**Wheeled patrol robot for indoor and yard security**

**Who and why**
- We build service robots for security contractors who guard warehouses, works and shopping centres.
- One guard at a desk should cover several sites. The robot drives set rounds, streams video, speaks, listens, shows messages, flashes warning lamps and returns to its dock.

**Use**
- Patrol at 1.5 m/s; ramps to 5°
- Door sills of 12 mm from a standstill; floor dips of 10 mm without losing drive
- Turn round in a 1.3 m aisle
- 10 h at an average of 100 W
- Notice obstacles all round, and drops ahead
- Cameras at least 1.2 m up; the guard can look 80° to each side and 15° up and down while the robot stands still

**Limits**
- 800 mm wide, 850 mm long, 1650 mm high, 90 kg
- IP54, 0 to 40 °C

**Rough handling**
- 130 N push at mid-chest, brakes on, without tipping
- 200 N pressed on its top
- 30 N m twist by hand on whatever carries the cameras

**Safety and service**
- A stop button halts it from patrol speed within 0.75 m on the level, while video keeps running
- One person can wheel a dead robot away
- Battery changed with the robot standing on the floor

**Must fit**
- Our dock: 58.4 V, 7.5 A, for a 51.2 V battery. Two sprung contacts, 8 mm across, sit 208 mm above the floor and 124 mm apart. Docking error is ±15 mm sideways and ±3 mm in height.
- A 10.4 inch monitor, 184 x 236 x 16 mm, VESA 75

**Business**
- 150 a year
- Build cost under €7,000; all tooling under €40,000
- We have an assembly hall with welding, machining and a paint booth. Suppliers offer castings, mouldings, forming, extrusions, sheet work, printing, gears, rubber, plating and circuit boards.

**Design reasoning**

**What the brief asks of the machine**

I plan for 78 kg, or 765 N, with the centre of gravity about midway between the axles and about 385 mm up. Both are estimates until a robot is weighed. Sills size the wheels, the push sizes the stance, and the tooling limit shapes the covers.

**Design decisions**

1. **Wheels that climb a sill from rest.** Pulling an undriven axle over a step takes W·√(2Rh−h²)/(R−h). At rest 383 N stands on the axle, and the pull F shifts F·R / 380 mm more onto it from the driven tyres. For h = 12 mm, a 254 mm wheel needs 213 N, a friction of 0.68 at those tyres. A 150 mm wheel needs 283 N, or 0.87. I won't count on either from smooth concrete. The driven wheels themselves climb from rest at 0.47, or 0.65 with 150 mm. So all four wheels are 254 mm, and once the front ones are over, the robot must reach 0.5 m/s before the rear ones meet the sill, backing off first if it has stopped there. That is 9.8 J, against 4.6 J to lift the rear axle by 12 mm.

2. **Two driven wheels in front, two omni wheels behind.** Swivel castors are the cheap alternative. A 254 mm castor with 50 mm trail sweeps a 354 mm circle. Two of them in an 800 mm body leave 92 mm between, and the battery is 205 mm wide. Omni wheels roll sideways without swivelling. The robot turns about the middle of its drive axle, and its far corner sweeps a radius of about 570 mm. The axles stand 380 mm apart: 130 N at mid-chest, 947 mm up, needs at least 161 mm from the centre of gravity to either axle, and this gives 190.

3. **Hub motors, with no gearbox or chain.** A 5° ramp asks 765 × sin 5° × 0.127 / 2 = 4.2 N m of each motor, and about 5 with rolling drag. The bought 10 inch motor gives 8 N m rated and 25 peak. Its 150 rpm makes 2.0 m/s. Encoder, 12 N m brake and release lever come with it.

4. **Driven wheels that follow the floor.** Four rigid wheels would lift a driven one over a dip. Each motor sits on a milled aluminium swing arm with 30 mm of travel at the wheel.
   - The spring, 11 N/mm, is fitted 20.5 mm short and presses with 225 N. Through the 92:150 lever that is 138 N at the wheel.
   - With the wheel 15 mm down, at least 75 N remains, plus the wheel's own weight.

5. **Battery low, and out through the nose.** Sixteen iron-phosphate cells give 51.2 V × 25 Ah = 1280 Wh. Aged to 80 % they still hold 1024 Wh, or 10.2 h at 100 W; a 20 Ah pack would then run only 8.2 h. The larger pack costs 28 mm of height and about 3 kg, and weighs 14 kg. The case lies between the wheels on a pan that slides on two rails. With the front cover off, two screws and three plugs free it. A hatch underneath would mean lifting the robot.

6. **A welded steel base.** A casting would need a pattern for 150 a year. Laser-cut S235 plates, a bent tub, square tubes and two 30 mm cross bars need only a fixture. The seats for pivot pins and stub axles are reamed after welding, so weld distortion doesn't tilt the wheels.

7. **A lidar that sees through the waist.** On the crown, looking 7° down, it would first see the floor 12 m away. At the waist that is about 5.5 m, and it sees legs and pallets.
   - The body above must still be carried past it. Running the four 30 mm posts through would hide about 50° of view. Four 3 mm steel channels, each edge-on to the lidar, hide about 1° apiece at most.
   - The waist band is infrared-clear polycarbonate.
   - Close in, a depth camera watches ahead, two sensors in front and two behind look for drops, and six sonars watch tail and flanks.

8. **A head that turns, rather than a ring of fixed cameras.** Fixed cameras covering the same arc at equal detail mean more cameras, leads and computing inside the 100 W. The whole head pans ±90°, so the two eye windows stay in front of their lenses. Two more cameras look back to the sides.
   - Pan: about 4 kg of head, brought to 60°/s in 0.25 s, takes about 0.35 N m. The gearmotor gives 1 N m, times 3 through a 60:20 gear stage.
   - Tilt: the cameras straddle their axis, so 0.22 kg × 9.81 × 28 mm = 0.06 N m at most, against 0.5 from the servo. Travel is ±20°.
   - Bearings: two 6808s, 67.5 mm between centres. 200 N on the crown's rim puts 35 N m on them, or 513 N each.

9. **A twist that ends on pins, not on gear teeth.** A pin in the pan gear meets fixed pins 5° past the travel, at 36 mm radius. 30 N m makes 833 N there, and 83 MPa of bending in the 8 mm gear pin. Two set screws in dimples pass the twist from head to spindle, 750 N each, about 100 MPa on the aluminium.

10. **Covers within the tooling budget.** Injection tools for covers of this size would cost more than the €40,000. Most large covers are vacuum formed in 3 mm ABS, and both base covers come off one tool. Only arms, arm tips and collar are moulded, because they need bosses or rims. One arm and one tip each serve both sides.

11. **A stop that leaves the video on.** The button opens a two-channel safety relay, which cuts wheels, pan and tilt while the computer stays powered. The brakes give 24 N m / 0.127 m = 189 N, or 2.4 m/s². From 1.5 m/s that is 0.46 m, plus the time they take to close. A lifted brake lever also keeps the relay open, so nobody can drive off with a brake released.

**Cables that cross moving joints**
- Each motor lead hangs in a loop between swing arm and base.
- The harness climbs in two flat rows along the rear channels. The rows are edge-on to the lidar too, and hide about 1° more each.
- Three leads of 3, 4 and 5 mm pass the spindle's 28 mm bore with slack. Half a turn in all needs no slip ring.

**How the pieces are made**
- Decks, tray and sheet brackets: laser-cut aluminium, bent where needed
- Posts: sawn 30 mm profile, tapped at both ends
- Neck housing, spindle and sleeve: turned aluminium; pan gear hobbed
- Tilt stand, camera cradle, charging block and sound duct: sintered nylon, with no tools
- Lenses and eye rings: printed resin
- Bought: motors, omni wheels, dampers, battery, driver, relay, converters, computer, sensors, monitor, bearings

**Order of assembly**
1. Weld, ream and coat the base. Fit swing arms, dampers and wheels.
2. Fit the charging block, then the base deck with its drives and boards.
3. Add the waist deck with lidar and channels, then the mast with computer and monitor.
4. Build the neck on the bench and bolt it on.
5. Lower skirt, waist band, torso and shoulders over the frame.
6. Build the head, set it on the spindle, and plug its leads through the rear hatch.
7. Fit hatch, battery, base covers and skirt door last. Each comes off for service with the robot standing.

**Check against the brief**
- Size: met, about 695 x 750 x 1475 mm; with the flank rollers about 780 mm wide, to be checked when they are drawn. Mass: 78 kg planned, before the rollers; to be tested on a scale.
- Speed: met, 2.0 m/s. Ramp: met, 5 of 8 N m.
- Sill of 12 mm: to be tested; from rest with the rear wheels against it, it needs a friction of 0.68. If the tyres slip there, they must get a grippier compound before release.
- Dip of 10 mm: met, within 15 mm of droop.
- Aisle: met, 1.14 m.
- Running time: to be tested. 1280 Wh / 100 W = 12.8 h when new, and 10.2 h when aged to 80 %. Cold takes off more than the 2 % then left, so an aged pack must be expected to miss 10 h at 0 °C. The run must also be timed there, and the pack enlarged, or replaced before it falls to 80 %.
- Obstacles and drops: to be tested. The front drop sensors see the floor from about 0.4 m ahead of the nose outward.
- Camera height: met, 1.36 m. View: met, ±90° and ±20°.
- Dock: sideways met, 15 + 4 = 19 of 22 mm on contact strips of 44 x 16 mm. Height isn't shown: 3 + 4 = 7 of 8 mm leaves 1 mm, which 2.2 mm of sag at the front wheels uses up. Once the axle loads are weighed, that sag must be trimmed out at the spring seats, or the strips made taller. Monitor: met, VESA 75.
- IP54 and 0 to 40 °C: to be tested.
- Push: to be tested. On the estimated centre of gravity it holds by only 11 %, 130 N × 0.947 m = 123 N m against 765 × 0.178 = 136 N m. The suspension tilts the body to its stop, which costs 10 mm of the 190 mm lever, and the 3 kg that the larger pack adds, 58 mm behind the middle, cost 2 mm.
- Load on top: to be tested; the crown should dent by about 3 mm.
- Twist: to be tested. The stop pins and set screws hold it on paper; the gearhead turned back by hand, the gear's M3 screws, the spacers under the head plate and the bonded head shells are still to be proved.
- Stop: to be tested, 0.46 m plus the brakes' delay, or 0.54 m plus that delay at the 90 kg limit.
- Dead robot: met, one release lever on each motor holds its brake off. Rolling drag is then about 2 × 0.8 N m / 0.127 m = 13 N, and a 5° ramp adds 67 N. Battery change: met.
- Build cost and tooling: not costed, so both limits stay open until the parts and tools are priced, before release. Formed covers, shared tools and complete hub motors serve them.

**Trade-offs I accept**
- The 380 mm wheelbase is short for the height. With the brakes on, 130 N above about 1.0 m lifts an axle, and a push of 20 % of its weight at head height would tip it. That need is missed: the model has no anti-tip rollers. Before release, rollers must be added round the base that hold that push from every side and still clear sills and ramps. With 15 mm under it, a roller at the flank touches only when the robot leans 7°, so those must stand out past the covers, 380 mm from the middle: 380 − 385 × sin 7° = 333 mm of lever, against 0.2 × 1.4 m = 280 mm. Those at the nose are still to be worked out. They must stand at least 135 mm ahead of the axle: 325 − 385 × sin 6.3° = 283 mm. There a 12 mm sill and the foot of a 5° ramp each leave 3 mm under them, but the springs let the axle sink by up to 15 mm.
- The rear wheels aren't driven, so higher steps need a longer run-up, and above about 15 mm the rollers will strike them first.
- On a downhill ramp the stopping distance grows, so there the robot must keep to 1.2 m/s: at the 90 kg limit, (189 − 77) N / 90 kg = 1.24 m/s² stops it in 0.58 m plus the brakes' delay.

design.py (build123d, millimetres) builds the pieces and their assembly, and ends with product, the parts list, where each made piece names the folder of its shop programs. Its other words: bodies: what moves as one, the first standing still; joins: how the copies of a body hold; joints: a tree, each at 0 in the pose drawn; stops: copies that meet at the end of a range; loops: pins that close a linkage; couples: gears, screws, belts and cables; rolls: how it runs on the floor; springs: their two ends; cables: drawn only; order: each copy with the way it comes from, and how far; show: about six seconds of the product at work; along: threaded on before the wire is fixed; yearly: how many are made in a year; spec: the ratings, loads, sizes and flows of such a product; drives: what moves each axis. Part 1 of 5:

FILE: design.py
"""Wheeled security patrol robot: two hub motors, two omni wheels, a panning head with tilting cameras. It faces -y."""
import functools
import math

from build123d import *


# ---- Running gear
WHEEL_R, TYRE_W, RIM_R = 127, 64, 92
TRACK, FRONT_Y = 520, -178
OMNI_TRACK, WHEELBASE = 444, 380
AXLE_D, AXLE_FLATS = 20, 18
ROLLERS, ROLLER_R, ROLLER_L, ROW_GAP, OMNI_HUB_W = 8, 19, 60, 42, 52  # two staggered rows
SWING_L, SWING_W, SWING_X, SWING = 150, 40, 188, 5.7  # 30 mm of travel at the wheel
EAR, EAR_SLOT, SWING_TOP = (92, 36), 18.4, 22  # the damper's pin, from the pivot
DAMPER_PIN, PIN_HEAD, PIN_THREAD, PIN_WASHER, PIN_WAY = 8, (13, 5.5), (6, 11), (8.4, 16, 1.6), 36  # shoulder screw ISO 7379, its washer, and the hole in the side plate through which it is drawn
CLAMP, CLAMP_HOLES, CLAMP_GAP = (56, 40, 12), (38, 20), 0.5  # its screws take 4 N m
BUSH_D, BUSH_L, BUSH_FLANGE = 23, 16.5, 1.5  # flanged plain bush 20 x 23
BAR_D, PIN_D, PIN_BORE, PIN_SPIGOT, PIN_COLLAR = 30, 20, 10.5, 9, (29, 2.5)
DAMPER_L, SPRING_TOP, SPRING_L, SPRING_D, SPRING_WIRE, SEAT_T, SEAT_THREAD = 140, 36, 79, 40, 4, 5, 28
FORK_PLAY, FORK_SLEEVE = 1.5, (8.2, 12, 6)  # the damper's welded fork is wider than its eye; a sleeve slides through the lug and takes that up
LEVER_L, LEVER_T, LEVER_X, LEVER_RISE, LEVER_THROW, LEVER_LUG = 110, 3, 212.5, 20, 30, 16  # the brake's release lever, and the angle of its stop
LEVER_SENSOR, SENSOR_R, SENSOR_GAP = (12, 50), 60, 1.5  # thread and length; it sees the lowered lever so far from the axle, across this gap
SENSOR_EAR, SENSOR_EAR_W, SENSOR_EAR_ROOT = 11, 16, 184  # on the swing arm: its reach round the sensor, its width, and its root from the pivot
TIGHT, GLUE_LINE = 0.02, 0.1  # on the diameter of a seat for a bearing or a dowel
BEARINGS = {"6004": (20, 27, 42, 12), "6808": (40, 44.5, 52, 7), "625": (5, 8.5, 16, 5)}  # bore, inner ring, outside, width

# ---- Chassis and frame, all
BAY_W, PLATE_T, TUB_T, FLOOR_Z, TAIL_Y = 320, 4, 3, 98, 338
TUBE, TUBE_WALL, TUBE_L, TUBE_Y = 30, 3, 448, 120
EDGE_BREAK = 0.3  # on the cut edges of tub, side plates and battery pan that a hand meets
TOOLING_Y, TOOLING_Z, TOOLING_PITCH, TUB_TOOLING = 60, 230, (420, 0), (250, 0)  # side plates and tub are screwed down by two holes each, to be chamfered
OUTRIGGER, OUTRIGGER_Z = (164, 84), 186
NOSE_Y, NOSE_TOP, TAIL_FOOT, TAIL_KNEE = -215, 141, 255, 160  # the tub's end walls
BATTERY, BATTERY_Y, BATTERY_PLAY, PAD, PAD_T, PAD_SEAT = (205, 270, 140), 70, 1.5, (180, 50, 4), 6, 4  # the foam pad under the strap presses the battery down
RAIL_X, RAIL_TOP, RAIL_HORN = 70, 150, 12  # the battery's pan slides on two rails, and under their horns
CHOCK, PAN_TAB, PAN_BOLT, PAN_NUT = (20, 120, 30), (26, 35), (103, 126), (6, 8.7, 11, 4)  # chock: foot, width, height; bolt: x, height; nut: thread, shank, body, height
STRAP_W, STRAP_TOE, STRAP_SPAN, RIVET_NUT = 56, 128, 236, (6, 9, 14)
DECK_Z, DECK_T, DECK, DECK_HOLES = 362, 4, (610, 250), (55, 190)
WAIST_Z, WAIST_R, SHOULDER_Z, SHOULDER_R, SHELF_T = 629, 232, 1090, 169, 5
LIDAR_Y, STRUT, STRUT_T, STRUT_HOLES, MAST_T = -160, (86, 60, 26), 3, (36, 17), 6  # strut: height, length, flange
STRUT_RAYS = ((125, 190), (161, 312))  # bearing and distance from the lidar, which sees each strut edge-on
POST, POST_CORE, POST_TAP, LOWER_POSTS, UPPER_POSTS = 30, 6.8, 20, (236, 170), (170, 170)  # 30 x 30 profile, slot 8
SHEET_T, PANEL_W = 2, 200
CLIFF, CLIFF_X, CLIFF_DIP, CLIFF_HOLES = (30, 24, 14), 100, 30, (20, 0)  # the two cliff sensors: width, depth and height; they look down by so many degrees
CLIFF_KNEE, CLIFF_FOOT, CLIFF_SLOPE, CLIFF_SCREW_Y, CLIFF_EAR = -154, 40, 34, -126, (34, -140)  # their brackets, and the mast deck's ears: width and end
BUMPER, BUMPER_Z = (540, 20, 1.5), 215
LUG_T, LUG_W, LUG_HEEL, LUG_REACH, LUG_PAD, LUG_BOND, CLINCH_NUT = 3, 22, 8, 22, 24, 0.45, (4, 5.4, 7.9, 2)
LUG_LEAN, SKIRT_LUG_LEAN, RIM_LUG_LEAN, VISOR_LUG_LEAN = 7.5, 11.5, 35, 4.5
LUG_SLOT = 4  # a lug slides so far on its screw, to meet the wall
RIM_LUG_ANGLE = 32.5  # a driver reaches up to it between side plate and wheel

# ---- Skin. Rows: height, half width, half length, fullness across and along; the first and last rows lie beyond the trim
WALL, SEAM, HALF_GAP, BOND, SEAM_DRAFT = 3, 2, 1, 0.12, 1.2
SQUEEZE, SPONGE, BEAD = 0.35, 1, 0.8  # of a solid seal in a bonded seam, of a sponge seal in a seam that parts, and of its bead
BASE_ROWS = [(62, 307, 349, 2.2, 7.8), (113, 325, 363, 2.2, 7.6), (164, 338, 372, 2.2, 7.1), (215, 346, 375, 2.25, 5.7),
             (266, 347, 368, 2.3, 4.3), (317, 339, 350, 2.4, 3.25), (368, 319, 322, 2.5, 2.55), (419, 288, 284, 2.5, 2.2)]
BASE_LOW, BASE_HIGH, BASE_TOP, RAMP = 112, 164, 368, (205, 315)  # the lower edge rises to each end, to clear a kerb
SKIRT_ROWS = [(313, 340, 343, 2.6, 2.6), (370, 316, 320, 2.5, 2.5), (427, 295, 299, 2.36, 2.36), (484, 277, 280, 2.23, 2.23),
              (541, 263, 264, 2.12, 2.12), (598, 252, 252, 2.04, 2.04), (655, 243, 243, 2, 2), (712, 235, 235, 2, 2)]
SKIRT_TOP, BAND_TOP, BAND_R = 653, 709, (243, 234)
TORSO_R, TORSO_LEAN, TORSO_TOP, TORSO_TILT = 233, 7.4, 1144, 12.5  # its top slopes down to the front
WINDOW, WINDOW_Z, PANE_LAP, PANE_T = (172, 224, 3.2), 947, 10, 2
ARM_Z, ARM_SUNK, ARM_FLAT, ARM_WALL, ARM_GAP = 857, 20, 1.8, 2.4, 0.1  # ARM_Z: the seam between arm and tip
ARM_ROWS = [(-143, -6), (-138, 2), (-128, 8), (-105, 13), (-55, 18), (0, 21.5), (80, 24), (165, 25.5), (225, 22), (258, 14), (277, 5), (288, -6)]  # along the torso, height above it
ARM_BOSSES, TIP_BOSSES, BOSS_SPAN, BACKING_T = (40, 200), (-35,), 28, 7.5
ARM_FILLET, TIP_LAND = 1.2, 0.6  # inside the end walls, and the height of the tip's rim
GATE_Y, GATE_PAD = 20, (0.15, 9, 1.5)  # a flat at the foot of each end wall, where its gate is cut: distance from the seam, width and height
RELIEF, RELIEF_DRAFT = (0.8, 14, 3), 3  # the end wall across the seam is sunk there: likewise
SIDE_WEB, SIDE_FLANGE = (1.3, -146.8, 289.4), (12, -134, 284, 1)  # the side seal: width, and ends along the torso; the flange's thickness
RING_PROFILE = [(0, 6), (136, 6, 60), (164, 1, 8), (176, -24, 120), (189, -78)]
RING_RISE, RING_AHEAD, RING_TILT, RING_HOLE = 35, 10, 3, 196
LENS_T, LENS_LEAN, LENS_PORTS = 1.5, 38, {"side": 16, "red": 22}
LENSES = {"front": (0, -14, 100, 22), "side": (49, -16, 30, 24), "red": (66, -10, 62, 38)}  # bearing from the front, height, width, depth of the band covered
COLLAR_R, COLLAR_SLOPE, COLLAR_BACK, COLLAR_TOP, COLLAR_WALL, COLLAR_HOLE = 121, 43, 7, 1227, 2.5, 96
CHIN_PROFILE = [(60, 1242), (105, 1245), (145, 1254), (176, 1268), (194, 1284), (200, 1298), (201, 1312), (202, 1338)]
VISOR_PROFILE = [(202, 1284), (200.5, 1313), (198.5, 1340), (196, 1370), (192, 1397), (185, 1419), (174, 1434), (150, 1452)]
CROWN_PROFILE = [(192, 1408), (173, 1436), (158, 1449), (135, 1460), (103, 1468), (58, 1473), (0, 1475)]
CHIN_TOP, VISOR_TOP = 1311, 1434
EYE_SPAN, EYE_Z, EYE_D, EYE_HOLE, GLASS_D, GLASS_Y = 146, 1361, 86, 78, 66, -157
PINHOLE_D, PINHOLE_Z, PATCH = 4, 1276, (14, 0.3)
CHEEK_VENT_ANGLE, CHEEK_VENT_Z = 50, 1252
PAN_POSE, PAN, TILT = 11, 90, 20

# ---- Back of the robot, all
HATCH, HATCH_Z, HATCH_OPENING, HATCH_HOLES, HATCH_RISE = (152, 272), 925, (132, 252, 8), ((134, 254), (142, 0)), 4
DOOR, DOOR_Z, DOOR_EDGE, DOOR_LAP, DOOR_TAPE_W, DOOR_NUT = (300, 200), 492, 8, 25, 10, (4, 6, 9, 1.3, 13)  # the way to the fuses, boards and drives on the base deck
TAPE_W, TAPE_T, TAPE_SEAT, DOOR_RISE = 4, 2, 1.4, 1.5  # foam, and its room under the hatch and under the door
BUTTONS = {"Stop button": (0, 88, 22), "Reset button": (-38, 25, 19), "Call button": (0, 25, 19), "Power switch": (38, 25, 19)}  # x, y, thread
HATCH_FAN_Y, FAN, FAN_HOLES = -62, (80, 25), (71.5, 71.5)  # 80 mm fan pattern
COWL, COWL_DROP, COWL_WALL, COWL_FLOOR = (92, 104, 26), 6, 2, 4
BLOCK, BLOCK_Z, BLOCK_WALL, BLOCK_HOLES = (190, 56, 28), 208, 3, (176, 40)
STRIP, STRIP_X, STRIP_PAD, STRIP_PITCH = (44, 16, 4), 62, 5, 26
STRIP_BUSH, STRIP_FLANGE, SPRING_WASHER = 8, (13, 1.5), (4.3, 9, 1)  # the washer as it is tightened, pressed flat from 1.3
TERMINAL_T, TERMINAL_BARREL, TERMINAL_REACH, TERMINAL_FLOOR = 0.8, (5, 12), 11, 4
BLOCK_PARTS = {"Isolator": (-17, 0, 22), "Charge socket": (19, 0, 19)}
ISOLATOR = (32, 54)  # its body's side and depth
SONAR, SONAR_Z, SONAR_ANGLES = (19, 22), 200, (27, 52, 78)  # diameter and length; bearings from the back
DROP_X, DROP_D, DROP_L = 125, 18, 34

HOUSING_D, HOUSING_H, HOUSING_FLANGE, HOUSING_SPIGOT, HOUSING_PCD = 62, 70, (82, 8), (60, 4.5), 71
SPINDLE_BORE, SPINDLE_STEP, SPINDLE_NOSE, SPINDLE_TOP, GEAR_PCD = 28, 44, 4, 1243, 34
MODULE, GEAR_TEETH, PINION_TEETH, BACKLASH, GEAR_W, GEAR_Z = 1.5, 60, 20, 0.1, 12, 1064
PINION_W, PINION_HUB, MOTOR_D, MOTOR_SHAFT, MOTOR_SHAFT_L, MOTOR_PCD = 14, (20, 9), 36, 8, 25, 28
STOP_R, STOP_D, STOP_ANGLE, READER_ANGLE, READER_R = 36, 8, 108, 150, 52  # the pins meet 5 degrees past the travel
MAGNET_RING, READER_T, READER_GAP = (48, 62, 3), 4, 0.4
COLLAR_PCD, COLLAR_SPACER, HEAD_PCD, HEAD_SPACER = 136, 130, 80, 70
GASKET, GASKET_SEAT, LIMITER_D = (58, 110, 1.2), 1, 6  # squeezed between neck sleeve and chin; metal sleeves through both carry the head
NECK_D, NECK_Z, NECK_FOOT, NECK_TOP, NECK_SPIGOT, SET_Z, SET_ANGLES = 110, 1228.5, 1214, 1246, 56, 1235.5, (135, -135)
HEAD_R, HEAD_T, HOOD_ANGLES = 186, 3, (102, -102, 158, -158)
HOOK_ANGLES, HOOK_SPAN, HOOK_LAP, HOOD_SLIDE = (0, 45, -45), 9, 4, 7.5  # the hood is set down ahead of its place and slid back
TILT_Y, HORN_X, HORN_PCD, CHEEK_X, CHEEK_T = -128, -21, 14, 35, 4
TILT_PIN, TILT_BOSS, PIN_VENT = (5, 16), 14, 3  # the pin is pressed flush into its bearing on the bench; both then slide in through the cradle's cheek
CAMERA, CAMERA_BACK, CAMERA_HOLES, SIDE_ANGLES, SIDE_R = (42, 30, 40, 16), 28, (28, 28), (130, -130), 128  # body, its depth, lens, its length
STAND_HOLES, SERVO_HOLES, FACE_Y = [(-26, -152), (26, -152), (-26, -88), (34, -88)], [(14, -8), (14, 8), (30, -8), (30, 8)], -171

UNITS = {"Motor driver": ((0, -200), (140, 80)), "Converter 24 V": ((205, -45), (86, 0)), "Converter 12 V": ((205, 45), (86, 0)), "Converter 5 V": ((-205, -45), (86, 0)),
         "Contactor": ((-205, 45), (64, 0)), "Main fuse": ((-135, 215), (76, 0)), "Inertial unit": ((0, -85), (50, 0)), "Safety relay": ((20, 86), (102, 0))}
RESISTOR_AT, RESISTOR_HOLES = (0, -272), (110, 0)  # under the deck, which is its heat sink, and outside the sealed body
SPEAKER_AT, SPEAKER_HOLES, SPEAKER_D, DECK_FAN_AT = (145, -210), (66, 66), 70, (125, 195)
GROMMETS, GROMMET_D = [(-138, -153), (138, -153), (-75, 87), (-60, 262), (60, 262)], 26
POWER_BOARD, POWER_AT, CONTROL_BOARD, CONTROL_AT = (180, 110), (0, 0), (120, 84), (0, 190)
POWER_PLUGS = {"battery": (-68, 40), "drive": (-68, -40), "dock": (-40, 48), "cord": (-12, 48), "link": (16, 48), "control": (40, 48), "safety": (66, 48), "switch": (22, 34),
               "head": (54, 30), "computer": (77, 30), "12 V": (78, 6), "24 V": (74, -34), "5 V": (54, -12), "coil": (-40, -47), "enable": (-14, -47), "channel A": (4, -47)}
CONTROL_PLUGS = {"supply": (40, -35), "link": (18, -35), "bus": (0, -35), "computer": (-24, -35), "battery": (-24, 35), "right range": (-4, 35), "left range": (10, 35), "deck fan": (40, 35),
                 "hatch fan": (-50, -26), "call": (-50, -14), "pan motor": (-45, 10), "right lamp": (-49, 22), "encoder": (48, -14), "front lamp": (49, 0), "left lamp": (49, 14),
                 "front range": (-38, -35), "pan supply": (-37, -3), "bumper": (49, -25)}
LAMP_PLUG, FACE_PLUG = (0, -6), (0, 19)
LANE_PITCH, LANES, LANE_WAY = 6, 9, 22  # the harness climbs in two flat rows, tied along the rear struts
LAMP_BOARD, FACE_BOARD, BOARD_T, BOARD_CORNER, BOARD_EDGE, STANDOFF, STANDOFF_D = (70, 24), (50, 50), 1.6, 2, 4, 12, 4.2
LAMP_R, LAMP_FOOT, FRONT_LAMP_Z, SIDE_LAMP_Z, SIDE_LAMP_ANGLE = 138, 20, 1120, 1140, 62
LIDAR_HOLES, VESA = (48, 36), (75, 75)  # VESA 75
SCREEN, SCREEN_Y, SCREEN_ROWS, SCREEN_LEGS = (184, 236, 16), -169, (790, 1074), (815, 1048)
DEPTH_CAMERA, DEPTH_Z, DEPTH_HOLES = (124, 29, 27), 123, (95, 0)  # it looks ahead under the front cover
TRAY_Z, TRAY_ROWS = 875, 270
TRAY_UNITS = {"Computer": ((28, 30), (36, 154)), "Radio": ((-32, 15), (42, 0)), "Neck coupler": ((-30, 110), (48, 0))}  # sockets and screws all face the hatch
HEAD_UNITS = {"Head hub": ((0, 55), (84, 0)), "GNSS antenna": ((0, 125), (72, 0))}
MIC_Y, MIC_HOLES, MIC_PITCH, DUCT = -80, (130, 0), 35, (141, 16, 18)
LEFT, RIGHT, BACK, FRONT, UP, DOWN = (1, 0, 0), (-1, 0, 0), (0, 1, 0), (0, -1, 0), (0, 0, 1), (0, 0, -1)
SOCKET, PORTS = (9, 7, 3), {  # keyed sockets of the bought units: place on the case, and the way that they look
    "Battery": {"plus": (-80, -135, 80, FRONT), "minus": (-58, -135, 80, FRONT), "data": (-36, -135, 80, FRONT)},
    "Converter": {"right front": (-37, -26, 16, RIGHT), "left back": (37, 26, 16, LEFT)},
    "Motor driver": {"left": (45, 55, 13, BACK), "right": (-45, 55, 13, BACK), "plus": (-20, 55, 13, BACK), "minus": (-10, 55, 13, BACK), "bus": (10, 55, 13, BACK), "enable": (20, 55, 13, BACK),
                     "channel B": (32, 55, 13, BACK), "resistor": (-32, 55, 13, BACK)},
    "Brake resistor": {"in": (-49, 0, 16, RIGHT)},
    "Safety relay": {"supply": (38, -12, 24, UP), "stop": (36, 12, 24, UP), "reset": (8, 12, 24, UP), "feedback": (-36, -12, 24, UP),
                     "channel A": (-25, -12, 24, UP), "channel B": (-12, -12, 24, UP), "pan": (-36, 12, 24, UP), "left lever": (27, -12, 24, UP), "right lever": (-24, 12, 24, UP)},
    "Cliff sensor": {"left": (7, CLIFF[1] / 2, 7, BACK), "right": (-7, CLIFF[1] / 2, 7, BACK)},
    "Inertial unit": {"in": (0, 9, 16, UP), "out": (10, -9, 16, UP)},
    "Main fuse": {"in": (-18, -13, 14, FRONT), "out": (23, 0, 24, UP)},
    "Computer": {name: (x, 26 * (k - 2), 110, UP) for x, names in ((-13, ("12 V", "depth", "left", "radio", "head")), (13, ("screen", "lidar", "right", "bus"))) for k, name in enumerate(names)},
    "Radio": {"computer": (0, 22, 70, UP), "antenna": (0, 44, 70, UP)},
    "Neck coupler": {"body": (-9, 0, 20, UP), "head": (9, 0, 20, UP)},
    "Screen": {"in": (25, -76, 0, DOWN)},
    "Depth camera": {"in": (25, 0, 0, DOWN)},
    "Head hub": {"supply": (10, 0, 30, UP), "computer": (-14, 0, 30, UP), "servo": (16, -8, 22, FRONT), "face": (-16, -8, 22, FRONT), "microphones": (28, -8, 10, FRONT),
                 "left eye": (28, -8, 22, FRONT), "right eye": (-28, -8, 22, FRONT), "left side": (36, 0, 22, LEFT), "right side": (-36, 0, 22, RIGHT)},
    "Camera": {"in": (0, 0, 0, DOWN)},
}
CLEAR = {3: 3.4, 4: 4.5, 5: 5.5, 6: 6.6, 8: 9}
HEADS = {"ISO4762": {3: (5.5, 3), 4: (7, 4), 5: (8.5, 5), 6: (10, 6), 8: (13, 8), 10: (16, 10)}, "ISO7380": {3: (5.7, 1.65), 4: (7.6, 2.2), 5: (9.5, 2.75), 6: (10.5, 3.3)},
         "TAPPING": {2.9: (5.5, 2.4), 3.5: (6.6, 2.9)}, "ISO10642": {4: (9, 2.48)}}

# ---- Sizes that follow
SIDES = (1, -1)  # the robot's left, then its right
PIVOT_Y, REAR_Y = FRONT_Y + SWING_L, FRONT_Y + WHEELBASE
PLATE_X, PLATE_TOP = BAY_W / 2 + PLATE_T, DECK_Z - DECK_T - TUBE
DAMPER_Y, DAMPER_Z = PIVOT_Y - EAR[0], WHEEL_R + EAR[1] + DAMPER_L
EYE_W = 2 * (SWING_X - PLATE_X)
PIVOT_L = SWING_X + SWING_W / 2 + BUSH_FLANGE + 0.2 - PLATE_X
STUB_L = (OMNI_TRACK + OMNI_HUB_W) / 2 - PLATE_X
BATTERY_Z, PAN_END = RAIL_TOP + SHEET_T, BATTERY_Y + BATTERY[1] / 2 + BATTERY_PLAY + CHOCK[0]
STRAP_Z, MAST_Z = BATTERY_Z + BATTERY[2] + PAD_SEAT, WAIST_Z + STRUT[0] + MAST_T
SKIRT_Z, BAND_Z, TORSO_Z, VISOR_Z, CROWN_Z = (z + SEAM for z in (BASE_TOP, SKIRT_TOP, BAND_TOP, CHIN_TOP, VISOR_TOP))
CHIN_Z = CHIN_PROFILE[0][1]
HEAD_Z = CHIN_Z + WALL + HEAD_SPACER + HEAD_T
SPINDLE_Z = SHOULDER_Z - HOUSING_SPIGOT[1] - SPINDLE_NOSE
CENTRES = MODULE * (GEAR_TEETH + PINION_TEETH) / 2
RING_SEAT = SHOULDER_Z - SHELF_T - READER_T - READER_GAP - MAGNET_RING[2]
POST_FACE = (UPPER_POSTS[1] + POST) / 2


# ---- Drawing aids
def sin(a):
    return math.sin(math.radians(a))


def cos(a):
    return math.cos(math.radians(a))


def tan(a):
    return math.tan(math.radians(a))


def grid(pitch, at=(0, 0)):
    """The corners of a rectangular pattern; two points if one pitch is 0."""
    return sorted({(at[0] + i * pitch[0] / 2, at[1] + j * pitch[1] / 2) for i in SIDES for j in SIDES})


def around(r, angles):
    """Points at a radius, by their bearing from the front."""
    return [(r * sin(a), -r * cos(a)) for a in angles]


DIAGONALS, QUARTERS = (45, 135, -135, -45), (0, 90, 180, -90)


def outline(points):
    """A flat face from corners (x, y) or (x, y, radius)."""
    corners, runs = [Vector(*p[:2]) for p in points], []
    for k, p in enumerate(corners):
        radius = points[k][2] if len(points[k]) > 2 else 0
        back, on = (corners[k - 1] - p).normalized(), (corners[(k + 1) % len(corners)] - p).normalized()
        half = back.get_angle(on) / 2
        runs.append([p + back * (radius / tan(half)), p + (back + on).normalized() * (radius / sin(half) - radius), p + on * (radius / tan(half))] if radius else [p])
    edges = []
    for run, following in zip(runs, runs[1:] + runs[:1]):
        edges += [Edge.make_three_point_arc(*run)] if len(run) > 1 else []
        edges += [Edge.make_line(run[-1], following[0])] if (run[-1] - following[0]).length > 1e-6 else []
    face = Face(Wire(edges))
    return face if face.normal_at().Z > 0 else -face


def beside(points, gap):
    """An open line of corners, moved to its left by gap; radii follow."""
    ways = [(Vector(*b[:2]) - Vector(*a[:2])).normalized() for a, b in zip(points, points[1:])]
    out = []
    for p, a, b in zip(points, ways[:1] + ways, ways + ways[-1:]):
        moved = Vector(*p[:2]) + Vector(-a.Y - b.Y, a.X + b.X) * (gap / (1 + a.dot(b)))
        out.append((moved.X, moved.Y, p[2] - gap * math.copysign(1, a.cross(b).Z)) if len(p) > 2 else (moved.X, moved.Y))
    return out


def bend(points, t, width):
    """Adds sheet that is bent along a line of corners (x, z), its underside, with an inside radius of one thickness."""
    turns = [(b[0] - a[0]) * (c[1] - b[1]) - (b[1] - a[1]) * (c[0] - b[0]) for a, b, c in zip(points, points[1:], points[2:])]
    under = [points[0], *((*p, 2 * t if turn > 0 else t) for p, turn in zip(points[1:], turns)), points[-1]]
    extrude(Plane.XZ * outline(under + beside(under, t)[::-1]), width / 2, both=True)


def turn(points, mode=Mode.ADD):
    """Adds a section of corners (r, z), revolved about z."""
    revolve(Plane.XZ * outline(points), Axis.Z, mode=mode)


def rods(points, d, z0, z1, mode=Mode.ADD, on=Location()):
    """Adds cylinders along z, at points of a plane."""
    add([on * Solid.make_cylinder(d / 2, z1 - z0, Plane((x, y, z0))) for x, y in points], mode=mode)


def drill(points, d, z0=-500, z1=500, on=Location()):
    rods(points, d, z0, z1, Mode.SUBTRACT, on)


def slab(size, z0, z1, at=(0, 0), mode=Mode.ADD, on=Location()):
    """Adds a block of size (x, y) or (x, y, corner radius), from z0 to z1."""
    corners = [(at[0] + i * size[0] / 2, at[1] + j * size[1] / 2, *size[2:]) for i, j in ((-1, -1), (1, -1), (1, 1), (-1, 1))]
    extrude(on * Pos(0, 0, z0) * outline(corners), z1 - z0, mode=mode)


def sector(points, start, angle, mode=Mode.ADD):
    """Adds a section of corners (r, z), revolved from one angle through another."""
    revolve(Rot(0, 0, start) * (Plane.XZ * outline(points)), Axis.Z, angle, mode=mode)


def hexagon(flats, z0, z1, mode=Mode.ADD):
    extrude(Pos(0, 0, z0) * outline(around(flats / math.sqrt(3), range(30, 390, 60))), z1 - z0, mode=mode)


def sockets(name):
    """Sinks a bought unit's sockets into its case."""
    for *at, heading in PORTS[name].values():
        slab(SOCKET[:2], -SOCKET[2], 0, mode=Mode.SUBTRACT, on=frame(at, (1, 0, 0) if heading[0] == 0 else (0, 1, 0), heading))


def frame(origin, x, z):
    return Plane(origin, x_dir=x, z_dir=z).location


def facing(angle, r, z):
    """A frame at a bearing from the front: its z looks outward, its y up."""
    return Rot(0, 0, angle) * frame((0, -r, z), (1, 0, 0), (0, -1, 0))


def lateral(side, x, y, z):
    """A frame on one side of the robot: its z looks outward, its x up."""
    return frame((side * x, y, z), (0, 0, 1), (side, 0, 0))


AXIS, FLIP, UPRIGHT = [(0, 0)], Rot(180, 0, 0), facing(0, 0, 0)


# ---- The skin, as solids from which the covers are cut
@functools.cache
def plan_point(row, angle, draft):
    """Where a row's outline lies at a bearing; the sides lean in by draft from the seam between the halves."""
    z, a, b, across, along = row
    low, high, dx, dy, lean = 0, 2 * b, sin(angle), -cos(angle), tan(draft)
    while high - low > 1e-7:
        r = (low + high) / 2
        low, high = (r, high) if abs(r * dx / (a + r * dy * lean)) ** across + abs(r * dy / b) ** along < 1 else (low, r)
    return Vector(r * dx, r * dy, z)


def lofted(rows, inset, angles, draft=0):
    """A smooth solid through rows, inset below their surface: closed all round, or a half if it has draft."""
    sections = []
    for k, row in enumerate(rows):
        points = []
        for a in angles:
            below, above = (plan_point(rows[min(max(i, 0), len(rows) - 1)], a, draft) for i in (k - 1, k + 1))
            normal = (plan_point(row, a + 0.1, draft) - plan_point(row, a - 0.1, draft)).cross(above - below).normalized()
            level = Vector(normal.X, normal.Y)
            points.append(plan_point(row, a, draft) - level * (inset / level.dot(level)))
        curve = Edge.make_spline(points, periodic=not draft, parameters=list(range(len(points) + (not draft))))
        sections.append(Wire([curve, Edge.make_line(points[-1], points[0])] if draft else [curve]))
    return Solid.make_loft(sections)


@functools.cache
def base_skin(inset=0):
    return lofted(BASE_ROWS, inset, range(-92, 93, 4), SEAM_DRAFT)


@functools.cache
def skirt_skin(inset=0):
    return lofted(SKIRT_ROWS, inset, range(180, 540, 10))


def cone(r, z, lean, z0, z1, inset=0):
    """A cone that has radius r at height z and narrows upward; its seam lies at +x."""
    low, high = (r - (h - z) * tan(lean) - inset / cos(lean) for h in (z0, z1))
    return Solid.make_cone(low, high, z1 - z0, Plane((0, 0, z0)))


def band_skin(inset=0):
    return cone(BAND_R[0], BAND_Z, math.degrees(math.atan2(BAND_R[0] - BAND_R[1], BAND_TOP - BAND_Z)), BAND_Z - 25, BAND_TOP + 20, inset)


def torso_skin(inset=0):
    return cone(TORSO_R, TORSO_Z, TORSO_LEAN, TORSO_Z - 50, TORSO_TOP + 95, inset)


def torso_radius(z):
    return TORSO_R - (z - TORSO_Z) * tan(TORSO_LEAN)


def head_skin(profile, inset=0, zones=1):
    """A head shell's curve (r, z), inset and revolved in zones. The chin starts level, and the crown ends so."""
    first, last = ((Vector(*b) - Vector(*a)).normalized() for a, b in (profile[:2], profile[-2:]))
    ways = [Vector(1, 0) if profile is CHIN_PROFILE else first, Vector(-1, 0) if profile is CROWN_PROFILE else last]
    curve = Edge.make_spline(profile, ways)
    if inset:
        curve = Edge.make_spline([curve @ (k / 30) + Vector(0, 0, inset).cross(curve % (k / 30)) for k in range(31)], ways)
    corners = [curve @ 1, Vector(0, (curve @ 1).Y), Vector(0, (curve @ 0).Y), curve @ 0]
    edges = [*(curve.trim(k / zones, (k + 1) / zones) for k in range(zones)), *(Edge.make_line(a, b) for a, b in zip(corners, corners[1:]) if (a - b).length > 1e-4)]
    return Rot(0, 0, 90) * Solid.revolve(Plane.XZ * Face(Wire(edges)), 360, Axis.Z)


def ring_skin(inset=0):
    """The shoulder ring about its own leaning axis."""
    line = beside(RING_PROFILE, -inset)
    return Rot(0, 0, 90) * Solid.revolve(Plane.XZ * outline(line + [(0, line[-1][1])]), 360, Axis.Z)


def arm_skin(inset=0):
    """An arm and its tip as one pod, half sunk into the torso: x runs up along the torso, z outward."""
    curve = Edge.make_spline([(x, -ARM_SUNK - h) for x, h in ARM_ROWS])
    if inset:
        curve = Edge.make_spline([curve @ (k / 90) + Vector(0, 0, inset).cross(curve % (k / 90)) for k in range(91)])
    corners = [curve @ 1, Vector((curve @ 1).X, 0), Vector((curve @ 0).X, 0), curve @ 0]
    pod = Solid.revolve(Plane.XZ * Face(Wire([curve, *(Edge.make_line(a, b) for a, b in zip(corners, corners[1:]))])), 360, Axis.X)
    wide = ARM_FLAT + 0.016 * inset
    return pod.transform_geometry(Matrix([[1, 0, 0, 0], [0, wide, 0, 0], [0, 0, 1, -ARM_SUNK]]))


def wall_point(skin, angle, z):
    """The point of a skin at a bearing and height, and its outward normal."""
    return max(skin.find_intersection_points(Axis((0, 0, z), (sin(angle), -cos(angle), 0))), key=lambda hit: hit[0].dot(Vector(sin(angle), -cos(angle))))


def lug_place(skin, angle, z, lean, pad=-1, under=False, gap=LUG_BOND):
    """The screw hole of a lug whose foot lies on a plate at height z (or under it), and whose pad, turned down or up, is bonded to a shell."""
    up = -1 if under else 1
    point, normal = wall_point(skin, angle, z + up * pad * 0.6 * LUG_PAD)
    out = Vector(normal.X, normal.Y).normalized()
    back = LUG_REACH + (gap + LUG_T * (pad < 0) - pad * 0.6 * LUG_PAD * sin(lean)) / cos(lean)
    return frame((round(point.X - out.X * back, 1), round(point.Y - out.Y * back, 1), z), out, (0, 0, up))


def spots(places):
    return [(p.position.X, p.position.Y) for p in places]


def lidar_ray(side, angle, r):
    """A frame on the waist deck, on one of the lidar's rays: its x points up, and its z to the robot's inside."""
    return frame((side * r * sin(angle), LIDAR_Y - r * cos(angle), WAIST_Z), UP, (side * cos(angle), sin(angle), 0))


# ---- Frames of the main groups
TURNED = Rot(0, 0, 180)
TORSO_RIM = Pos(0, 0, TORSO_TOP) * Rot(TORSO_TILT, 0, 0)
RING_RIM = TORSO_RIM * Pos(0, 0, SEAM)
RING_AXIS = Pos(0, -RING_AHEAD, RING_RISE) * Rot(RING_TILT, 0, 0)  # in the ring's own frame
COLLAR_SEAT = Pos(0, 0, -COLLAR_TOP) * RING_RIM * RING_AXIS * Pos(0, COLLAR_BACK, RING_PROFILE[0][1] + 1.5 * BOND)  # in the collar's own frame
ARM = frame((torso_radius(ARM_Z), 0, ARM_Z), (-sin(TORSO_LEAN), 0, cos(TORSO_LEAN)), (cos(TORSO_LEAN), 0, sin(TORSO_LEAN)))
HATCH_SEAT = facing(180, torso_radius(HATCH_Z), HATCH_Z) * Rot(-TORSO_LEAN, 0, 0) * Pos(0, 0, HATCH_RISE)
BLOCK_SEAT = facing(180, TAIL_Y, BLOCK_Z)
SCREEN_BACK = facing(0, -SCREEN_Y, WINDOW_Z) * Rot(-TORSO_LEAN, 0, 0) * Pos(0, 0, -SCREEN[2])
POST_FRONT = frame((0, -POST_FACE, 0), (0, 0, 1), (0, -1, 0))  # x is the height
TUB = Pos(0, 0, FLOOR_Z) * Rot(0, 0, 90)
DEPTH_SEAT, PAN_WALL = facing(0, -NOSE_Y, DEPTH_Z), facing(0, -NOSE_Y, PAN_BOLT[1])
DROP_SEATS = [frame((s * DROP_X, (TAIL_FOOT + TAIL_Y) / 2, (FLOOR_Z + TAIL_KNEE) / 2), LEFT, (0, TAIL_KNEE - FLOOR_Z, TAIL_FOOT - TAIL_Y)) for s in SIDES]
STRUTS = [lidar_ray(s, *ray) * Pos(STRUT[0] / 2, 0, -STRUT_T / 2) for ray in STRUT_RAYS for s in SIDES]
TRAY = facing(180, POST - POST_FACE, TRAY_Z)  # on the backs of the front posts
HEAD = Rot(0, 0, PAN_POSE)
CRADLE = HEAD * Pos(0, TILT_Y, EYE_Z)
ALONG_X = frame((0, 0, 0), (0, 1, 0), (1, 0, 0))

RIM_LUGS = [end * lug_place(base_skin(WALL), a, DECK_Z, RIM_LUG_LEAN, gap=0.36) for end in (Location(), TURNED) for a in (RIM_LUG_ANGLE, -RIM_LUG_ANGLE)]
FOOT_LUGS = [end * lug_place(base_skin(WALL), a, OUTRIGGER_Z, LUG_LEAN, under=True, gap=0.35) for end in (Location(), TURNED) for a in (86, -86)]
SKIRT_LUGS = [lug_place(skirt_skin(WALL), a, WAIST_Z, SKIRT_LUG_LEAN, gap=0.33) for a in DIAGONALS]
TORSO_LUGS = [lug_place(torso_skin(WALL), a, SHOULDER_Z, LUG_LEAN) for a in (40, -40, 140, -140)]
VISOR_LUGS = [lug_place(head_skin(VISOR_PROFILE, WALL), a, HEAD_Z, VISOR_LUG_LEAN, pad=1) for a in HOOD_ANGLES]
LAMPS = {0: FRONT_LAMP_Z, SIDE_LAMP_ANGLE: SIDE_LAMP_Z, -SIDE_LAMP_ANGLE: SIDE_LAMP_Z}
LAMP_SCREWS = [p for a in LAMPS for p in spots(Rot(0, 0, a) * Pos(x, LAMP_FOOT - LAMP_R) for x in (-12, 12))]
READER = Rot(0, 0, READER_ANGLE) * Pos(0, -READER_R, SHOULDER_Z - SHELF_T) * Rot(0, 180, 0)
READER_HOLES = (12, 0)
READER_SCREWS = spots(READER * Pos(*p) for p in grid(READER_HOLES))
HOUSING_SCREWS, STOP_PINS = around(HOUSING_PCD / 2, DIAGONALS), around(STOP_R, (STOP_ANGLE, -STOP_ANGLE))
SIDE_SEATS = [facing(a, SIDE_R, EYE_Z) for a in SIDE_ANGLES]
SIDE_SCREWS = [p for a in SIDE_ANGLES for p in spots(Rot(0, 0, a) * Pos(x, 18 - SIDE_R) for x in (-12, 12))]
DECK_SCREWS = [p for x in DECK_HOLES for p in grid((2 * x, 2 * TUBE_Y))]
SPEAKERS = [(s * SPEAKER_AT[0], SPEAKER_AT[1]) for s in SIDES]
UNIT_SCREWS = [p for at, pitch in UNITS.values() for p in grid(pitch, at)] + [p for at in SPEAKERS for p in grid(SPEAKER_HOLES, at)]
RESISTOR_SCREWS = grid(RESISTOR_HOLES, RESISTOR_AT)
HATCH_SCREWS, PAN_SCREWS, STRAP_SCREWS = [p for pitch in HATCH_HOLES for p in grid(pitch)], grid((2 * PAN_BOLT[0], 0)), grid((STRAP_SPAN, 0), (0, BATTERY_Y))
STRUT_SCREWS = spots(strut * Pos(0, s * STRUT_HOLES[0] / 2, STRUT_HOLES[1]) for strut in STRUTS for s in SIDES)
LIDAR_SCREWS = grid(LIDAR_HOLES, (0, LIDAR_Y))
CLIFF_BRACKETS = [frame((s * CLIFF_X, CLIFF_KNEE, MAST_Z - MAST_T - SHEET_T), FRONT, UP) for s in SIDES]
CLIFF_SEAT = Rot(0, CLIFF_DIP, 0) * Pos(CLIFF_SLOPE - CLIFF[1] / 2, 0, SHEET_T) * Rot(0, 0, 90)  # in its bracket's own frame
CLIFF_SCREWS = [p for s in SIDES for p in grid((CLIFF[0] / 2, 0), (s * CLIFF_X, CLIFF_SCREW_Y))]
MOTOR_SCREWS = [(x, y + CENTRES) for x, y in around(MOTOR_PCD / 2, DIAGONALS)]


def board_holes(size, at=(0, 0)):
    """The corners; the lamp board has two holes, and the power board five more beside its plugs and fuses."""
    between_plugs = [(at[0] + x, at[1] + y) for x, y in ((-25, 51), (-27, -51), (40, -22), (36, 38), (62, 12))]
    return grid((size[0] - 2 * BOARD_EDGE, (size[1] - 2 * BOARD_EDGE) * (size != LAMP_BOARD)), at) + between_plugs * (size == POWER_BOARD)


STANDOFFS = board_holes(POWER_BOARD, POWER_AT) + board_holes(CONTROL_BOARD, CONTROL_AT)


# ---- Covers
def between(z0, z1):
    """Trims to two heights."""
    slab((1000, 1000), z0, z1, mode=Mode.INTERSECT)


def make_base_front():
    with BuildPart() as cover:
        add(Pos(0, 0, -BASE_TOP) * base_skin())
        between(BASE_LOW - BASE_TOP, 0)
        add(Pos(0, 0, -BASE_TOP) * base_skin(WALL), mode=Mode.SUBTRACT)
        edge = [(-HALF_GAP / 2, BASE_TOP + 10), (-HALF_GAP / 2, BASE_LOW - 10), (-RAMP[0], BASE_LOW - 10), (-RAMP[0], BASE_LOW), (-RAMP[1], BASE_HIGH), (-500, BASE_HIGH), (-500, BASE_TOP + 10)]
        extrude(Plane.YZ * outline([(y, z - BASE_TOP) for y, z in edge]), 500, both=True, mode=Mode.INTERSECT)
    return cover.part


def sonar_seat(angle):
    """A frame on the base cover's outside, square to it, in the cover's own frame."""
    point, normal = wall_point(base_skin(), angle, SONAR_Z)
    return frame(point - Vector(0, 0, BASE_TOP), Vector(UP).cross(normal), normal)


BLOCK_OPENING, SONAR_HOLE = (BLOCK[0] + 4, BLOCK[1] + 4, 8), SONAR[0] + 0.5
SONAR_SEATS = [sonar_seat(-s * a) for s in SIDES for a in SONAR_ANGLES]


def make_base_rear():
    with BuildPart() as cover:
        add(make_base_front())
        slab(BLOCK_OPENING, 0, 500, (0, BLOCK_Z - BASE_TOP), Mode.SUBTRACT, UPRIGHT)  # for the charging block
        for place in SONAR_SEATS:
            drill(AXIS, SONAR_HOLE, -10, 10, place)
    return cover.part


def make_bumper_sensor():
    """A piezo strip, bonded across the inside of the nose: it feels a knock anywhere on the front cover."""
    down = Pos(0, 0, -BUMPER_Z)
    with BuildPart() as strip:
        slab(BUMPER[:2], 0, 500, on=UPRIGHT)
        add(down * base_skin(WALL + BOND), mode=Mode.INTERSECT)
        add(down * base_skin(WALL + BOND + BUMPER[2]), mode=Mode.SUBTRACT)
    return strip.part


def door_size(less, *radius):
    return DOOR[0] - 2 * less, DOOR[1] - 2 * less, *radius


def door_screw(x, z):
    """A frame on the skirt's outside, square to it; the origin of the door's pieces is on the axis, level with its middle."""
    point, normal = max(skirt_skin().find_intersection_points(Axis((x, 0, DOOR_Z + z), BACK)), key=lambda hit: hit[0].Y)
    return frame(point - Vector(0, 0, DOOR_Z), Vector(UP).cross(normal), normal)


DOOR_OPENING, DOOR_SPAN, BACKWARD = door_size(DOOR_LAP, 8), door_size(DOOR_EDGE), facing(180, 0, 0)
DOOR_SCREWS = [door_screw(*p) for pitch in (DOOR_SPAN, (DOOR_SPAN[0], 0), (DOOR_SPAN[0] / 3, DOOR_SPAN[1])) for p in grid(pitch)]
DOOR_NUTS = [Pos(0, 0, DOOR_Z - SKIRT_Z) * place for place in DOOR_SCREWS]  # in the skirt's own frame


def make_skirt():
    with BuildPart() as cover:
        add(Pos(0, 0, -SKIRT_Z) * skirt_skin())
        between(0, SKIRT_TOP - SKIRT_Z)
        add(Pos(0, 0, -SKIRT_Z) * skirt_skin(WALL), mode=Mode.SUBTRACT)
        slab(DOOR_OPENING, 0, 400, (0, DOOR_Z - SKIRT_Z), Mode.SUBTRACT, BACKWARD)
        for place in DOOR_NUTS:
            drill(AXIS, DOOR_NUT[1], -200, 200, place)
    return cover.part


def door_layer(size, thick):
    """A layer that follows the skirt's back, outward from the door's inside or, if thick is negative, inward."""
    with BuildPart() as layer:
        add(Pos(0, 0, -DOOR_Z) * skirt_skin(-DOOR_RISE - max(thick, 0)))
        slab(size, 0, 400, mode=Mode.INTERSECT, on=BACKWARD)
        add(Pos(0, 0, -DOOR_Z) * skirt_skin(-DOOR_RISE - min(thick, 0)), mode=Mode.SUBTRACT)
    return layer.part


def make_skirt_door():
    """Screwed down onto the heads of its rivet nuts, which set the seal's squeeze."""
    with BuildPart() as door:
        add(door_layer(DOOR, WALL))
        for place in DOOR_SCREWS:
            drill(AXIS, CLEAR[4], -200, 200, place)
    return door.part


def make_door_seal():
    with BuildPart() as tape:
        add(door_layer(door_size(DOOR_LAP - 1.5 - DOOR_TAPE_W, 9.5 + DOOR_TAPE_W), -TAPE_T))
        slab(door_size(DOOR_LAP - 1.5, 9.5), 0, 400, mode=Mode.SUBTRACT, on=BACKWARD)
    return tape.part


def make_waist_band():
    """Black to the eye, and clear to the cliff sensors and to the lidar, which sees out from 7 degrees down to 24 up ahead, from 5 down to 10 up abeam, and from 2 down to 4 up behind."""
    with BuildPart() as band:
        add(Pos(0, 0, -BAND_Z) * band_skin())
        between(0, BAND_TOP - BAND_Z)
        add(Pos(0, 0, -BAND_Z) * band_skin(WALL), mode=Mode.SUBTRACT)
    return band.part


def arm_screws(rows):
    return [(x, s * BOSS_SPAN / 2) for x in rows for s in SIDES]


def torso_half(end, opening, z):
    """The front half (end -1) or the rear half (end 1), with its opening."""
    down = Pos(0, 0, -TORSO_Z)
    with BuildPart() as half:
        add(down * torso_skin())
        slab((600, 300), 0, 600, (0, end * (150 + HALF_GAP / 2)), Mode.INTERSECT)
        add(down * torso_skin(WALL), mode=Mode.SUBTRACT)
        slab((600, 600), 0, 200, mode=Mode.SUBTRACT, on=down * TORSO_RIM)
        slab(opening, -300, 300, (0, z - TORSO_Z), Mode.SUBTRACT, UPRIGHT)
        for arm in (ARM, TURNED * ARM):
            drill(arm_screws(ARM_BOSSES + TIP_BOSSES), CLEAR[4], -10, 10, down * arm)
    return half.part


def make_torso_front():
    return torso_half(-1, WINDOW, WINDOW_Z)


def make_torso_rear():
    return torso_half(1, HATCH_OPENING, HATCH_Z)


def make_screen_pane():
    """A tinted pane, bonded behind the chest window."""
    down = Pos(0, 0, -WINDOW_Z)
    with BuildPart() as pane:
        add(down * torso_skin(WALL + BOND))
        slab((WINDOW[0] + 2 * PANE_LAP, WINDOW[1] + 2 * PANE_LAP), 0, 300, mode=Mode.INTERSECT, on=UPRIGHT)
        add(down * torso_skin(WALL + BOND + PANE_T), mode=Mode.SUBTRACT)
    return pane.part


def arm_seat(inset=-ARM_GAP):
    """The torso as the arm's frame sees it."""
    return ARM.inverse() * TURNED * torso_skin(inset)


def tip_plan():
    """The tip's outline where its skin stands one land above its seat; it runs on past the seam."""
    rim = arm_skin().cut(arm_seat(-ARM_GAP - TIP_LAND)).faces().filter_by(GeomType.CONE)[0].outer_wire()
    points = sorted(((p.X, p.Y) for p in rim.positions([k / 200 for k in range(200)]) if p.X < 20), key=lambda p: math.atan2(p[1], -p[0]))
    return Face(Wire([Edge.make_spline(points), Edge.make_line(points[-1], points[0])]))


def arm_body(way, inset=0):
    """The pod above (way 1) or below (way -1) the seam, whose end wall has 0.6 degrees of draft. The tip's rim ends in a land."""
    with BuildPart() as body:
        add(arm_skin(inset))
        slab((400, 300), -100, 100, (way * (200 + 0.2 + inset), 0), Mode.INTERSECT, Pos(0, 0, -ARM_SUNK / 2) * Rot(0, way * 0.6, 0))
        if inset:
            fillet(body.faces().filter_by(GeomType.PLANE).sort_by(SortBy.AREA)[-1].edges(), ARM_FILLET)
        else:
            slab((2, GATE_PAD[1]), -3, GATE_PAD[2], (way * (GATE_PAD[0] + 1), way * GATE_Y))
            if way < 0:
                extrude(tip_plan(), 100, both=True, mode=Mode.INTERSECT)
    return body.part


def gate_relief(way):
    """A drafted pad that sinks the foot of the end wall, where the gate's vestige on the piece across the seam lies."""
    deep, wide, high = RELIEF
    plan = [(way * x, -way * GATE_Y + s * wide / 2, 1) for x, s in ((deep, -1), (deep, 1), (-wide, 1), (-wide, -1))]
    with BuildPart() as pad:
        extrude(Pos(0, 0, high) * outline(plan), 3 * high, dir=DOWN, taper=-RELIEF_DRAFT)
    return pad.part

def arm_room(way):
    """The hollow in an arm or a tip, round its cored screw bosses."""
    screws = arm_screws(ARM_BOSSES if way > 0 else TIP_BOSSES)
    with BuildPart() as room:
        add(arm_body(way, ARM_WALL))
        add([Solid.make_cone(3.2, 3.8, 45, Plane((x, y, -5))) for x, y in screws], mode=Mode.SUBTRACT)
        for x, y in screws:
            high = Edge.make_spline(ARM_ROWS).find_intersection_points(Axis((x, 0), (0, 1, 0)))[0].Y
            add(Solid.make_cone(1.45, 1.25, round(high) + 2, Plane((x, y, -6))))
        slab((BOSS_SPAN, 2 * BOSS_SPAN), -8, -4, (screws[0][0], 0))
        slab((BOSS_SPAN, 2 * BOSS_SPAN), -8, -4, (screws[-1][0], 0))
    return room.part


def arm_shell(way):
    with BuildPart() as shell:
        add(arm_body(way))
        add(arm_seat(), mode=Mode.SUBTRACT)
        add(arm_room(way), mode=Mode.SUBTRACT)
        add(gate_relief(way), mode=Mode.SUBTRACT)
    return shell.part


def make_arm():
    return arm_shell(1)


def make_arm_tip():
    return arm_shell(-1)


def make_seam_strap():
    """Lies behind the torso's side seam, over its seal: the arm's screws draw both halves onto it."""
    low, high = TIP_BOSSES[0] - 12, ARM_BOSSES[-1] + 12
    with BuildPart() as strap:
        slab((high - low, BOSS_SPAN + 18, 6), -BACKING_T, 0, ((low + high) / 2, 0))
        add(arm_seat(WALL + ARM_GAP), mode=Mode.INTERSECT)
        slab((2 * (high - low), SIDE_FLANGE[0] + 1), -WALL - SIDE_FLANGE[3], 0, ((low + high) / 2, 0), Mode.SUBTRACT)
        drill(arm_screws(ARM_BOSSES + TIP_BOSSES), 4)
    return strap.part


def make_side_seal():
    """An EPDM T profile from band seal to shoulder seal: its web is squeezed between the torso's halves, and its flange is bonded behind both."""
    sunk = 0.2
    with BuildPart() as seal:
        for (wide, low, high, *_), z0, z1 in ((SIDE_WEB, -WALL - sunk, -sunk), (SIDE_FLANGE, -WALL - sunk - SIDE_FLANGE[3], -WALL - sunk)):
            slab((high - low, wide), z0, z1, ((low + high) / 2, 0))
    return seal.part


def lens_frames(kind):
    angle, height = LENSES[kind][:2]
    return [facing(a, 0, height) for a in sorted({angle, -angle}, reverse=True)]


def lens_window(kind, gap=0):
    """The opening behind a lens."""
    (wide, high), d = LENSES[kind][2:], LENS_PORTS.get(kind)
    wide, high, corner = (d, d, d / 2) if d else (wide - 10, high - 9, 4.5)
    return wide - 2 * gap, high - 2 * gap, corner - gap


def make_shoulder_ring():
    with BuildPart() as ring:
        add(RING_AXIS * ring_skin())
        between(0, 100)
        add(RING_AXIS * ring_skin(WALL), mode=Mode.SUBTRACT)
        drill([(0, COLLAR_BACK)], RING_HOLE, -20, 20, RING_AXIS)
        for kind in LENSES:
            for place in lens_frames(kind):
                slab(lens_window(kind), 140, 220, mode=Mode.SUBTRACT, on=RING_AXIS * place)
    return ring.part


def lens(kind):
    """A lens that lies on the shoulder ring, with a plug in its window. The origin is on the ring's axis."""
    _, height, wide, high = LENSES[kind]
    own, lean = facing(0, 0, height).inverse(), LENS_LEAN * (kind == "red")
    middle = -wall_point(ring_skin(), 2, height)[0].Y
    with BuildPart() as plug:
        slab(lens_window(kind, 0.4), middle - 6 if kind in LENS_PORTS else 140, 220)
        add(own * ring_skin(-LENS_T / 2), mode=Mode.INTERSECT)
        add(own * ring_skin(WALL - 1), mode=Mode.SUBTRACT)
    with BuildPart() as cap:
        with BuildSketch(Plane((0, 0, middle), x_dir=(1, 0, 0), z_dir=(0, sin(lean), cos(lean))).offset(-20)):
            Ellipse(wide / 2, high / 2) if kind == "red" else RectangleRounded(wide, high, 1.5)
        extrude(amount=40)
        add(own * ring_skin(-BOND - LENS_T), mode=Mode.INTERSECT)
        add(own * ring_skin(-BOND), mode=Mode.SUBTRACT)
        add(plug.part)
    return cap.part


def make_front_lens():
    return lens("front")


def make_side_lens():
    return lens("side")


def make_red_lens():
    return lens("red")


def collar_body(inset=0):
    """A cone square to the shoulder, cut level under the neck."""
    with BuildPart() as body:
        add(COLLAR_SEAT * Rot(0, 0, 90) * cone(COLLAR_R, 0, COLLAR_SLOPE, -2 * inset, 90, inset))
        between(-200, -inset)
        fillet(body.faces().filter_by(Axis.Z).sort_by(Axis.Z)[-1].edges(), 5 - inset)
    return body.part


COLLAR_SCREWS, COLLAR_BOSS = around(COLLAR_PCD / 2, DIAGONALS), COLLAR_TOP - SHOULDER_Z - COLLAR_SPACER


def make_collar():
    bore = COLLAR_HOLE / 2
    with BuildPart() as collar:
        add(collar_body())
        add(collar_body(COLLAR_WALL), mode=Mode.SUBTRACT)
        turn([(bore - 1, -1), (bore + 2.6, -1), (bore + 2.3, 3), (bore - 1, 3)])  # rain rim, under the neck sleeve
        add(Solid.make_cone(bore, bore + 0.2, 8, Plane((0, 0, -4))), mode=Mode.SUBTRACT)
        add([Solid.make_cone(6, 6.2, COLLAR_BOSS - 1, Plane((x, y, -COLLAR_BOSS))) for x, y in COLLAR_SCREWS])  # screw wells
        add([Solid.make_cone(4.1, 4.3, COLLAR_BOSS, Plane((x, y, COLLAR_WALL - COLLAR_BOSS))) for x, y in COLLAR_SCREWS], mode=Mode.SUBTRACT)
        drill(COLLAR_SCREWS, CLEAR[4], -10, 0)
    return collar.part


HEAD_SCREWS, CHIN_PORT = around(HEAD_PCD / 2, QUARTERS), 8
MIC_PORTS = [((k - 1.5) * MIC_PITCH, MIC_Y) for k in range(4)]


def pinhole(z=PINHOLE_Z):
    """A vent in the front of the chin, square to it."""
    point, normal = wall_point(head_skin(CHIN_PROFILE), 0, z)
    return frame(point - Vector(0, 0, CHIN_Z), (1, 0, 0), normal)


CHEEK_VENTS = [Rot(0, 0, s * CHEEK_VENT_ANGLE) * pinhole(CHEEK_VENT_Z) for s in SIDES]


def make_chin():
    with BuildPart() as chin:
        add(Pos(0, 0, -CHIN_Z) * head_skin(CHIN_PROFILE))
        between(-1, CHIN_TOP - CHIN_Z)
        add(Pos(0, 0, -CHIN_Z) * head_skin(CHIN_PROFILE, WALL), mode=Mode.SUBTRACT)
        drill(AXIS, NECK_SPIGOT + 0.4)
        drill(HEAD_SCREWS, LIMITER_D + 0.2)
        drill(spots(VISOR_LUGS), CHIN_PORT)  # the driver reaches the visor's screws here
        drill(MIC_PORTS, PINHOLE_D)  # one under each microphone, out of the rain
        for place in (pinhole(), *CHEEK_VENTS):
            drill(AXIS, PINHOLE_D, -10, 10, place)
    return chin.part


def chin_port():
    """A driver's port, turned to the front: a frame square to the chin."""
    r = Vector(*spots(VISOR_LUGS)[0]).length
    point, normal = min(head_skin(CHIN_PROFILE).find_intersection_points(Axis((0, -r, 0), UP)), key=lambda hit: hit[0].Z)
    return frame(point - Vector(0, 0, CHIN_Z), (1, 0, 0), normal)


def patch(place, inset):
    """A self-adhesive membrane as it lies on the chin: it lets air through, and no water."""
    with BuildPart() as disc:
        rods(AXIS, PATCH[0], -8, 8)
        add(place.inverse() * Pos(0, 0, -CHIN_Z) * head_skin(CHIN_PROFILE, inset), mode=Mode.INTERSECT)
        add(place.inverse() * Pos(0, 0, -CHIN_Z) * head_skin(CHIN_PROFILE, inset + PATCH[1]), mode=Mode.SUBTRACT)
    return disc.part


def make_port_patch():
    return patch(chin_port(), -BOND - PATCH[1])
